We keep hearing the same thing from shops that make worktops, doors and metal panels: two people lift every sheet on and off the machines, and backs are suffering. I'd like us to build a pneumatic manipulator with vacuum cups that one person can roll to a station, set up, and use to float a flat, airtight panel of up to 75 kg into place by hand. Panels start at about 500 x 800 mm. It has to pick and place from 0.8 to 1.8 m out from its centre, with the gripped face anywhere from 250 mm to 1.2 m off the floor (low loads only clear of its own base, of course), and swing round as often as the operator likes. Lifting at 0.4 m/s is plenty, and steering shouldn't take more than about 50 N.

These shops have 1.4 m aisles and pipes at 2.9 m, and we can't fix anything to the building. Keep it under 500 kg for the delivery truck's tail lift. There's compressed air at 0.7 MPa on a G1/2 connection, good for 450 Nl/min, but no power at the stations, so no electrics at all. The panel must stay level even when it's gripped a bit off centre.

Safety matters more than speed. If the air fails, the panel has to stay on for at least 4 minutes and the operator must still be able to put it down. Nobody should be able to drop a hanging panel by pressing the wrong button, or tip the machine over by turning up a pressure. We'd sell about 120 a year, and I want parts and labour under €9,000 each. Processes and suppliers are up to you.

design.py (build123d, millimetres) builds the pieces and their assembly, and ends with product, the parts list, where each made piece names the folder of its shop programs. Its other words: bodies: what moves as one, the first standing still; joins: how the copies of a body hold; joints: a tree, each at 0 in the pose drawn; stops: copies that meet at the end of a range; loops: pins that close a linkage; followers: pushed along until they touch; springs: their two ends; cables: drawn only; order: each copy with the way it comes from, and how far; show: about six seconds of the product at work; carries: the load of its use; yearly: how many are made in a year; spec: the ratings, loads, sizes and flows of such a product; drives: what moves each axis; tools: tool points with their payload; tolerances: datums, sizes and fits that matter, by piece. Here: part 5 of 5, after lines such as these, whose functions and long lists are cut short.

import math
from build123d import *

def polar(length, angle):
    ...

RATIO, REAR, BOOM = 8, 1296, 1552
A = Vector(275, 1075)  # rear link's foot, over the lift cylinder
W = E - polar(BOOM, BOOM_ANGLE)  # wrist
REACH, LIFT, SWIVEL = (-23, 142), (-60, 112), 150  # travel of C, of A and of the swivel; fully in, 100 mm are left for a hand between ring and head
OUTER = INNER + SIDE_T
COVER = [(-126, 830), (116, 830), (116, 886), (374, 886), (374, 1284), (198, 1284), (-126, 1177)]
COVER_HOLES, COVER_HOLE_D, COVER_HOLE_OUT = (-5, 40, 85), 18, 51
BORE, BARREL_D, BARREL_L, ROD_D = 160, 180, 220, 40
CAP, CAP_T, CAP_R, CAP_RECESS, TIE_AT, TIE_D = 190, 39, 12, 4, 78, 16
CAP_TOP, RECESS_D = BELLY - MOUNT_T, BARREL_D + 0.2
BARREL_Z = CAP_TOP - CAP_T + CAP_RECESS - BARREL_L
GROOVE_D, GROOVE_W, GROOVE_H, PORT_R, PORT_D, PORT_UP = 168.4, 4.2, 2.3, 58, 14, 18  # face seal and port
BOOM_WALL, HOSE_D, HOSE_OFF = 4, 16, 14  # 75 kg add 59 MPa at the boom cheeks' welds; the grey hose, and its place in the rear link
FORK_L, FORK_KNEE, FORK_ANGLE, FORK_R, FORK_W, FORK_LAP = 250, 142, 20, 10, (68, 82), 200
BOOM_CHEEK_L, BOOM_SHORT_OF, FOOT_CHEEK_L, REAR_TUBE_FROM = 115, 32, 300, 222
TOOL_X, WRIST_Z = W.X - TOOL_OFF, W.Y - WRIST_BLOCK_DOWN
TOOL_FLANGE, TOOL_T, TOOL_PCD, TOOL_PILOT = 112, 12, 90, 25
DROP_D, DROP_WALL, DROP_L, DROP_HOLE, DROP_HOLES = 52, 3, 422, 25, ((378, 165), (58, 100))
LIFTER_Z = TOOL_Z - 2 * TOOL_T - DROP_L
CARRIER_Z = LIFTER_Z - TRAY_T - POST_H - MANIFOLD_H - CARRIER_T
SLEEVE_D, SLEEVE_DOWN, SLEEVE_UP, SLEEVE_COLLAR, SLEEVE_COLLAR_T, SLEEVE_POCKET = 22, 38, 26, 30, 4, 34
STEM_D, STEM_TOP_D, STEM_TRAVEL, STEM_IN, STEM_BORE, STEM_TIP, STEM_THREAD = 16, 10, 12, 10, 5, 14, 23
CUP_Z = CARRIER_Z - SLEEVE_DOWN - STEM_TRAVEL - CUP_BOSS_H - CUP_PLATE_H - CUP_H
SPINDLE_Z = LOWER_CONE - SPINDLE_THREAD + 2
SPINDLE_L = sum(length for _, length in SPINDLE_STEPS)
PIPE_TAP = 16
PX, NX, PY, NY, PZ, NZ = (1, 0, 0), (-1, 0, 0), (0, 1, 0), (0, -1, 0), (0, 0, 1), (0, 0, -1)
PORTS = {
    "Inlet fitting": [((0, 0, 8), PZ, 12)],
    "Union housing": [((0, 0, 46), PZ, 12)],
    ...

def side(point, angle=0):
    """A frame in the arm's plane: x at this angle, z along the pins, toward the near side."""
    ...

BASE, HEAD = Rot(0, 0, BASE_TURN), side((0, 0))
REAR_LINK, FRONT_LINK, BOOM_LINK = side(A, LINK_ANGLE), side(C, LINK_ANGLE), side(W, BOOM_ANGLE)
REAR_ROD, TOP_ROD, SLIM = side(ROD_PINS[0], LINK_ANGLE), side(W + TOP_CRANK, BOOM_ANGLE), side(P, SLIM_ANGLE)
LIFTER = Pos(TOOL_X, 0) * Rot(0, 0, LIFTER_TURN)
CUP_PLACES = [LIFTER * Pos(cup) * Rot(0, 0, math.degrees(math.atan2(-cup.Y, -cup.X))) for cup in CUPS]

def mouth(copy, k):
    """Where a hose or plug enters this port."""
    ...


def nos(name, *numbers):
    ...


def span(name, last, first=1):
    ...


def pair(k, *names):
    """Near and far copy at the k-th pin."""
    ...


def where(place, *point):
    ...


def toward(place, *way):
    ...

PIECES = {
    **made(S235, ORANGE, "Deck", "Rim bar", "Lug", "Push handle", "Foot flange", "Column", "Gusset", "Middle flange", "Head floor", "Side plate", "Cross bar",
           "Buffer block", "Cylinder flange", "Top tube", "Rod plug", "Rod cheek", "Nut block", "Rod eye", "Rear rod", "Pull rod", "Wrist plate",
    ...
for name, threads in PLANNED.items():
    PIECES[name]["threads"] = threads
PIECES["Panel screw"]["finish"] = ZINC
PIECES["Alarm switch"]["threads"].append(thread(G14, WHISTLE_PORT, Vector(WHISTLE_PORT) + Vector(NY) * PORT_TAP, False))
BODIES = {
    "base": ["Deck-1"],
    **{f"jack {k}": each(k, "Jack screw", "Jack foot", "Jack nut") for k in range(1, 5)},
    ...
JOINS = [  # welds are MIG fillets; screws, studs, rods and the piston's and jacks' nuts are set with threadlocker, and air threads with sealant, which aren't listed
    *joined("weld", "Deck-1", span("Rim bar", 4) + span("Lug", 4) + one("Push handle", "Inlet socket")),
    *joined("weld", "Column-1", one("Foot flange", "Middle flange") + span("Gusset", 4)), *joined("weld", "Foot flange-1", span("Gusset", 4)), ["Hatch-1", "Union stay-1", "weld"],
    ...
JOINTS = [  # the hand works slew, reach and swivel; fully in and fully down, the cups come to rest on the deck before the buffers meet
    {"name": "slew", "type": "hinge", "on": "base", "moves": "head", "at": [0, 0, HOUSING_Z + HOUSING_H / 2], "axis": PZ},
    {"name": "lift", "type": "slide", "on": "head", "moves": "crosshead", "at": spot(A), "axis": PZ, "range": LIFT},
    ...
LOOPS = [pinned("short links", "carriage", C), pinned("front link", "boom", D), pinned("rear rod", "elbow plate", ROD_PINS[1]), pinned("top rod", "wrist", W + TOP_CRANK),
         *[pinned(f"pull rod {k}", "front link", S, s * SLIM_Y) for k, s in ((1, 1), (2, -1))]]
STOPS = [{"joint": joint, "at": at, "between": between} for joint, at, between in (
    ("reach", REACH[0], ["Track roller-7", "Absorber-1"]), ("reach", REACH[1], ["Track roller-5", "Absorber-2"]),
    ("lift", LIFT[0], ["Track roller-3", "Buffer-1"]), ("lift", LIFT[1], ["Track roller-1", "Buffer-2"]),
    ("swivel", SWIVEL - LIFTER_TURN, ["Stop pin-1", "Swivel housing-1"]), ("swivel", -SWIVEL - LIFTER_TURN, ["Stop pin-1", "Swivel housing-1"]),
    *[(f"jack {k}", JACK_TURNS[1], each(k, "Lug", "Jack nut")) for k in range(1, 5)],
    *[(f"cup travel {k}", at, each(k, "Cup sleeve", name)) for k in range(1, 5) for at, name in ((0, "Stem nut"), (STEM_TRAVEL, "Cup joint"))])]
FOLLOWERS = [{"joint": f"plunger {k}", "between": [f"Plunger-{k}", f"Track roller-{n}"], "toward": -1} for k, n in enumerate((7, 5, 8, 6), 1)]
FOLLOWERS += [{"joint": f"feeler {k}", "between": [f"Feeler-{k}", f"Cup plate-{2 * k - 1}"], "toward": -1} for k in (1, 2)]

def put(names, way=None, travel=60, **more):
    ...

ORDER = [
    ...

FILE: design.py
    put("@valves", NY), put(span("Bracket screw", 4), NY), put("Air tank-1", NY), put(nos("Bracket screw", 5, 6), NY), put("Reserve tank-1", NY), put(nos("Bracket screw", 13, 14), NY),
    *[step for k in (1, 2) for step in (put(f"Vacuum tank-{k}", PY), put(pair(k + 3, "Bracket screw"), PY))],
    put("Rear panel-1", PX), put(span("Panel screw", 24, 17), PX),
    put("Near cover-1", NY, 120), put(span("Cover grommet", 3), NZ, 15), put(span("Panel screw", 12, 9), NY, 130), put("Far cover-1", PY, 120), put(span("Panel screw", 16, 13), PY, 130),
]
BODY_OF = {copy: body for body, members in BODIES.items() for copy in members}


def port(copy, k, sign):
    return [BODY_OF.get(copy, "base"), where(mouth(copy, k), 0, 0, 0), toward(mouth(copy, k), 0, 0, sign)]


def via(body, place, *marks):
    """Way points in a body's frame: x, y, z, and the direction there if something sets it."""
    return [[body, where(place, *mark[:3]), *([toward(place, *Vector(mark[3:]).normalized())] if mark[3:] else [])] for mark in marks]


def head(*marks):
    return via("head", Pos(), *marks)


def lifter(*marks):
    return via("lifter", LIFTER * Pos(0, 0, LIFTER_Z), *marks)


def hose(start, end, *ways, finish="#3f7f9f plastic"):
    marks = [port(*start, 1), *[mark for way in ways for mark in way], port(*end, -1)]
    for before, mark, after in zip(marks, marks[1:], marks[2:]):
        if len(mark) < 3:
            a, b, c = (Vector(*m[1]) for m in (before, mark, after))
            mark.append(list(((b - a).normalized() + (c - b).normalized()).normalized()))
    return {"d": PORTS[start[0].rpartition("-")[0]][start[1]][2], "finish": finish, "through": marks}


def through_cover(k, way, off=0):
    return (COVER_HOLES[k] + off, -OUTER - COVER_HOLE_OUT, COVER[0][1], 0, 0, way)


def through_tube(k, sign):
    z, turn = DROP_HOLES[k]
    at, way = polar(DROP_D / 2 - DROP_WALL, turn), polar(sign, turn)
    return (at.X, at.Y, TOOL_T + z, way.X, way.Y, -0.3)


# There is no electric supply. One air rail, 400 Nl/min at peak: 0.7 MPa from the inlet valve through the union to the filter regulator (locked at 0.5 MPa) and the distributor.
#   Reserve: the air tank and the reserve tank, joined behind one check valve, feed only the lifter's valves, the whistle and the lowering. They have 7 Nl over 0.3 MPa.
#     The whistle's valve shuts at 0.35 MPa, which leaves 1.75 Nl; a lowering takes 0.6 Nl.
#   Vacuum: the ejector runs on the supply, never on the reserve, and keeps two tanks beyond -75 kPa. Without air, their 3.5 l and the cups' 0.7 l hold 75 kg for 5.3 min at a leak of 0.5 Nl/min.
#   The grey hose is a multi-tube: 8 mm for the vacuum, and 4 mm each for reserve air and the signals gripped, run and lower.
#   Lift: a balance regulator (0.095 MPa empty, 0.37 MPa with 75 kg), selector, amplifier, black 20 mm hose, blocking valve on the port. The gripped signal turns the selector.
#     The safety valve on the amplifier's outlet caps the lift at 89 kg, whatever knobs and supply are set to; on its jacks the machine tips with 118 kg.
#   Stop line: supply, trip valve (it senses ahead of the check valves, and vents under 0.45 MPa), run valve. The run signal passes the red stop button on the ring and the alarm valve.
#     Vented, the line shuts the blocking valve, and springs set the lift lock, the reach lock and the slew brake: the latched button also parks the arm.
#     The first toggle sets the lift lock alone, the second the other two. The lift lock opens in 4 s through a throttle, so that the cylinder is at its pressure before the rod is free.
#   Lost load: a ring that rises faster than 0.75 m/s raises 2 kPa under the piston. The overspeed valve vents the lift lock's line, and the quick exhaust on its port sets it.
#   Slim cylinders: arm regulator (0.35 MPa), Y connector, and a blocking fitting on each port, which keeps the air in if a tube comes off; their other ends breathe.
#   Grip: the small button resets the release latch, and the suction valve opens. At -60 kPa the vacuum switch sets the grip latch: gripped.
#     Only the loss switch resets that latch: with air when the cups have no vacuum, else with the release signal.
#   Alarm: if the vacuum fades to -40 kPa while gripped, the whistle sounds and the alarm valve vents run.
#   Lower: the two white buttons are in series behind the stop button, 280 mm apart. While both are held, the cut-off valve shuts the blocking valve, and the lowering valve bleeds
#     the cylinder: any load sinks at 0.19 m/s, and stops when a button is let go. In an alarm or without supply, the unlock gate opens the lift lock for a gripped load through the shuttle.
#     The lowering gate waits for the lock's chamber to fill, so that the cylinder is never bled behind a set lock.
#   Release: lower also passes both landing valves, which open only when a support pushes the load and two opposite cups up by 8 mm. That sets the release latch:
#     the suction valve shuts, and the release valve lets air into the manifold, behind the filter's check valve.
CABLES = [
    # supply
    hose(("Inlet fitting-1", 0), ("Union housing-1", 0), via("base", BASE, (0, 130, 153, *NY), (0, 0, 280, *PZ))),
    hose(("Spindle fitting-1", 0), ("Filter regulator-1", 0), head((-2, -52, 876), (-4, -120, 876), through_cover(0, -1), (69, -149, 761))),
    hose(("Filter regulator-1", 1), ("Distributor-1", 0), head((118, -139, 779), through_cover(2, 1), (78, -121, 882), (85, -69, 883))),
    hose(("Distributor-1", 5), ("Air tank-1", 0), head((10, -93, 869), (29, -125, 980))),
    hose(("Air tank-1", 1), ("Distributor-1", 8), head((72, -138, 988), (127, -110, 892))),
    hose(("Air tank-1", 2), ("Reserve tank-1", 0)),
    # lift
    hose(("Distributor-1", 1), ("Amplifier-1", 0), head((97, -37, 872), (108, -119, 897), (111, -136, 922))),
    hose(("Amplifier-1", 1), ("Blocking valve-1", 0), head((209, -139, 1008), (262, -183, 877), (357, -187, 829), (396, -139, 798)), finish="black rubber"),
    hose(("Distributor-1", 7), ("Balance regulator-1", 2), head((-40, 54, 849))),
    hose(("Balance regulator-1", 0), ("Balance regulator-2", 2), head((-84, 0, 862))),
    hose(("Balance regulator-1", 1), ("Selector-1", 2), head((-75, 10, 861), (-73, -76, 869), (-85, -116, 913), (-82, -120, 1028))),
    hose(("Balance regulator-2", 1), ("Selector-1", 1), head((-79, -52, 868), (-69, -109, 900), (-78, -119, 1015))),
    hose(("Selector-1", 0), ("Amplifier-1", 2)),
    hose(("Distributor-1", 9), ("Selector-1", 3), head((140, -50, 833), (125, -134, 905), (81, -173, 1004), (17, -144, 1095))),
    # stop line and locks
    hose(("Filter regulator-1", 2), ("Trip valve-1", 2), head((96, -154, 788), through_cover(1, 1, 3), (18, -68, 901), (-12, -39, 932), (-29, -44, 949))),
    hose(("Distributor-1", 6), ("Trip valve-1", 0), head((1, -12, 870))),
    hose(("Trip valve-1", 1), ("Run valve-1", 0), head((-51, -41, 978))),
    hose(("Distributor-1", 11), ("Run valve-1", 2), head((141, -15, 858), (55, -25, 936))),
    hose(("Run valve-1", 3), ("Cut-off valve-1", 0), head((14, -31, 1000))),
    hose(("Cut-off valve-1", 1), ("Blocking valve-1", 1), head((67, -37, 975), (108, -69, 903), (149, -106, 879), (204, -115, 870), (343, -119, 843), (423, -87, 839), (444, -18, 814))),
    hose(("Cut-off valve-1", 3), ("Shuttle valve-1", 0), head((50, -20, 996))),
    hose(("Shuttle valve-1", 1), ("Toggle valve-1", 0), head((-68, -23, 993))),
    hose(("Toggle valve-1", 1), ("Overspeed valve-1", 0), head((-64, -17, 926), (50, -19, 945))),
    hose(("Overspeed valve-1", 1), ("Lock throttle-1", 0), head((108, 3, 896))),
    hose(("Sense elbow-1", 0), ("Overspeed valve-1", 2), head((275, 114, 800, *PZ), (253, 117, 837), (146, 105, 860), (141, 16, 879))),
    hose(("Run valve-1", 1), ("Toggle valve-2", 0), head((-54, -31, 984))),
    hose(("Toggle valve-2", 2), ("Brake caliper-1", 0), head((-15, -62, 901), (22, -102, 866), through_cover(1, -1, -3), (75, -111, 781))),
    hose(("Toggle valve-2", 1), ("Reach lock-1", 0), head((-54, 17, 906), (32, 34, 931), (58, 55, 983), (-13, 36, 1039))),
    # lowering
    hose(("Distributor-1", 12), ("Unlock gate-1", 0), head((149, -10, 864), (95, -23, 965))),
    hose(("Distributor-1", 10), ("Unlock gate-1", 2), head((142, -22, 920), (81, -24, 1019))),
    hose(("Unlock gate-1", 1), ("Shuttle valve-1", 2), head((12, -24, 1047))),
    hose(("Unlock gate-1", 3), ("Lowering gate-1", 0), head((109, -34, 1044))),
    hose(("Lowering gate-1", 3), ("Cut-off valve-1", 2), head((121, -20, 1032))),
    hose(("Lift lock-1", 0), ("Lowering gate-1", 2), head((152, -34, 928))),
    hose(("Lowering gate-1", 1), ("Lowering valve-1", 1), head((144, -42, 1022))),
    hose(("Blocking valve-1", 2), ("Lowering valve-1", 0), head((404, -6, 877), (393, -13, 900), (368, -20, 917), (280, -31, 937), (181, -32, 990))),
    # slim cylinders; the loop behind the crosshead and the bows at the cylinders are slack for the arm's range
    hose(("Distributor-1", 3), ("Arm regulator-1", 0), head((-1, -67, 842))),
    hose(("Arm regulator-1", 1), ("Hose tee-1", 0),
         head((71, -102, 878), (183, -71, 872), (300, -70, 878), (398, -43, 900), (406, 43, 900), (405, 67, 957), (405, -39, 999)),
         via("rear rod", REAR_ROD, (20, -32, 53), (220, 11, 34)), finish="grey plastic"),
    hose(("Hose tee-1", 2), ("Port check-1", 0), via("rear rod", REAR_ROD, (475, 51, 59), (523, 141, 171)), finish="#9fb5ad plastic"),
    hose(("Hose tee-1", 1), ("Port check-2", 0), via("rear rod", REAR_ROD, (474, 19, 15), (504, 43, -39), (499, 127, -192)), finish="#9fb5ad plastic"),

    # the grey hose; its loop in the head is slack for lift and reach, and the one at the wrist for elbow and swivel
    hose(("Distributor-1", 2), ("Tool block-1", 0),
         head((69, 0, 895), (-44, 0, 980), (-15, 0, 1055), (137, 0, 1042), (192, 0, 1082)),
         via("rear link", REAR_LINK, (151, 27, 0), (REAR_TUBE_FROM, HOSE_OFF, 0, *PX), (REAR - FORK_LAP, HOSE_OFF, 0, *PX), (1205, 30, 0, 1, 0.6, 0)),
         via("boom", BOOM_LINK, (1420, -34, 0, -1, 0.4, 0), (1326, -21, 0, *NX), (150, -21, 0, *NX), (-25, -21, 0, *NX)),
         via("wrist", side(W), (-112, -36, -8, -1, -0.15, -0.4), (-180, -118, -75, 0, -1, -0.3)),
         lifter((-85, 55, 422, 1, -0.9, -0.7), through_tube(0, -1), (12, -3, 342, *NZ), (2, -12, 118, *NZ), through_tube(1, 1), (-48, 60, 54, -1, 0, -0.15), (-93, 12, 48, *NY), (-45, -76, 60, 1, -0.5, 0)),
         finish="#8a8580 plastic"),
    # vacuum
    hose(("Distributor-1", 4), ("Ejector-1", 0), head((37, -25, 852))),
    hose(("Ejector-1", 1), ("Distributor-1", 13), head((27, -25, 929), (28, -38, 854))),
    hose(("Distributor-1", 14), ("Vacuum tank-1", 0), head((95, 40, 866), (109, 117, 901), (153, 153, 981))),
    hose(("Distributor-1", 15), ("Vacuum tank-2", 0), head((143, 120, 905), (211, 148, 962))),
    hose(("Tool block-1", 1), ("Suction valve-1", 0)),
    hose(("Suction valve-1", 1), ("Vacuum filter-1", 0), lifter((89, -60, -20))),
    hose(("Vacuum filter-1", 1), ("Vacuum switch-1", 2), lifter((-52, -43, -46), (-80, -46, -56))),
    hose(("Vacuum filter-1", 2), ("Alarm switch-1", 2), lifter((-52, 41, -46), (-80, 45, -56))),
    hose(("Vacuum filter-1", 3), ("Vacuum gauge-1", 0), lifter((78, 4, -60))),
    hose(("Vacuum gauge-1", 1), ("Loss switch-1", 2), lifter((101, 46, -68))),
    *[hose((f"Manifold fitting-{k}", 0), (f"Stem elbow-{k}", 0)) for k in range(1, 5)],
    # grip, and the gripped signal
    hose(("Tool block-1", 2), ("Button valve-3", 0), lifter((-44, -141, -44), (-18, -161, -70), (5, -187, -46))),
    hose(("Button valve-3", 1), ("Release latch-1", 3), lifter((45, -145, -53), (87, -52, -83))),
    hose(("Tool block-1", 4), ("Vacuum switch-1", 0), lifter((-72, -93, -44), (-105, -61, -58))),
    hose(("Vacuum switch-1", 3), ("Grip latch-1", 0), lifter((-78, -19, -65), (-46, 87, -69))),
    hose(("Vacuum switch-1", 1), ("Grip latch-1", 2), lifter((-98, -19, -65), (-65, 69, -76), (-28, 107, -62))),
    hose(("Tool block-1", 9), ("Loss switch-1", 0), lifter((76, 12, -48))),
    hose(("Loss switch-1", 1), ("Grip latch-1", 3), lifter((34, 117, -75))),
    hose(("Grip latch-1", 1), ("Alarm switch-1", 0), lifter((-41, 106, -63), (-98, 64, -69))),
    hose(("Tool block-1", 5), ("Alarm switch-1", 3), lifter((-54, -71, -30), (-71, -7, -55), (-81, 29, -58))),
    # the run signal
    hose(("Tool block-1", 10), ("Stop valve-1", 0), lifter((63, -63, -15), (50, 50, -18))),
    hose(("Stop valve-1", 1), ("Alarm valve-1", 3), lifter((6, 140, -50), (-21, 167, -68))),
    hose(("Alarm switch-1", 1), ("Alarm valve-1", 2), lifter((-91, 89, -71))),
    hose(("Alarm valve-1", 1), ("Tool block-1", 6), lifter((-51, 132, -64), (-66, 19, -38))),
    # the lower signal, and release
    hose(("Alarm valve-1", 0), ("Button valve-1", 0), lifter((-58, 177, -57), (-61, 150, -50))),
    hose(("Button valve-1", 1), ("Button valve-2", 0), lifter((-62, 111, -25), (-59, -2, -17), (-58, -41, -16), (-66, -120, -25))),
    hose(("Button valve-2", 1), ("Tool block-1", 3), lifter((-55, -135, -23))),
    hose(("Tool block-1", 7), ("Landing valve-2", 0), lifter((63, -134, -35), (16, -173, -68))),
    hose(("Landing valve-2", 1), ("Landing valve-1", 0), lifter((-31, -132, -64), (47, -49, -56), (73, 26, -70), (79, 109, -78))),
    hose(("Landing valve-1", 1), ("Release latch-1", 2), lifter((106, 102, -76))),
    hose(("Tool block-1", 8), ("Release latch-1", 0), lifter((87, -11, -70))),
    hose(("Release latch-1", 1), ("Suction valve-1", 2), lifter((93, -14, -89))),
    hose(("Suction valve-1", 3), ("Loss switch-1", 3), lifter((104, -101, -82), (103, 10, -88))),
    hose(("Suction valve-1", 4), ("Release valve-1", 0), lifter((73, -52, -107))),
]

# Dowel holes are reamed through both pieces, with the head's frame bolted up and its rails set to a gauge; floor, side plates and rails are then a marked set.
TOLERANCES = {"together": [["Side plate", "Rail"], ["Side plate", "Head floor"]]}
LIFT_FORCE = 7900  # 188 cm2 at the safety valve's 0.42 MPa
product = {
    "name": "Mobile pneumatic manipulator with vacuum cups",
    "yearly": 120,
    "pieces": PIECES, "bodies": BODIES, "joins": JOINS, "joints": JOINTS, "loops": LOOPS, "stops": STOPS, "followers": FOLLOWERS, "order": ORDER, "cables": CABLES,
    "tolerances": TOLERANCES,
    "springs": [{"copy": f"Cup spring-{k}", "from": [f"cup {k}", where(cup, 0, 0, CARRIER_Z - SLEEVE_DOWN + STEM_IN)], "to": ["lifter", where(cup, 0, 0, CARRIER_Z - SLEEVE_DOWN + SLEEVE_POCKET)]}
                for k, cup in enumerate(CUP_PLACES, 1)],
    "drives": [{"joint": "lift", "by": ["Barrel-1", "Piston-1"], "rated": LIFT_FORCE, "peak": LIFT_FORCE, "speed": 70, "brake": True}],  # its brake is the lift lock on the rod
    "tools": [{"on": "Carrier-1", "at": [TOOL_X, 0, CUP_Z], "payload_kg": 75}],
    "show": [{"move": {"lift": 85, "reach": 40}, "seconds": 1.4}, {"move": {"lift": -10}, "seconds": 1.5}, {"move": {"slew": 75, "reach": 100, "swivel": -75}, "seconds": 1.6},
             {"move": {"lift": 60, "reach": 40}, "seconds": 1.1}, {"move": {"slew": 0, "lift": 0, "reach": 0, "swivel": 0}, "seconds": 1.6}],
    "carries": [{"on": ["Carrier-1"], "newtons": 736}],
    "spec": {
        "grams": 380000,
        "size": [None, None, 2355],
        "mates": [["Inlet socket-1", "G1/2"]],
        "work": [{"drive": "lift", "by": "fluid", "out": "lift", "travel": LIFT[1] - LIFT[0], "newtons": 7600, "rated": LIFT_FORCE}],  # 6,950 N for arm and load, the rest for friction and speeding up
        "loads": [{"in": "Barrel-1", "bar": 7}],
        "flows": [{"of": "air", "bar": 7, "in": [0, 0, SPINDLE_Z + PIPE_TAP], "out": [0, 0, SPINDLE_Z + SPINDLE_L - PIPE_TAP], "bore": 12},
                  {"of": "air", "bar": 7, "in": [A.X + CAP / 2 - PIPE_TAP, 0, CAP_TOP - PORT_UP], "out": [A.X + PORT_R, 0, BARREL_Z + BARREL_L - 10], "bore": 12}],
    },
}
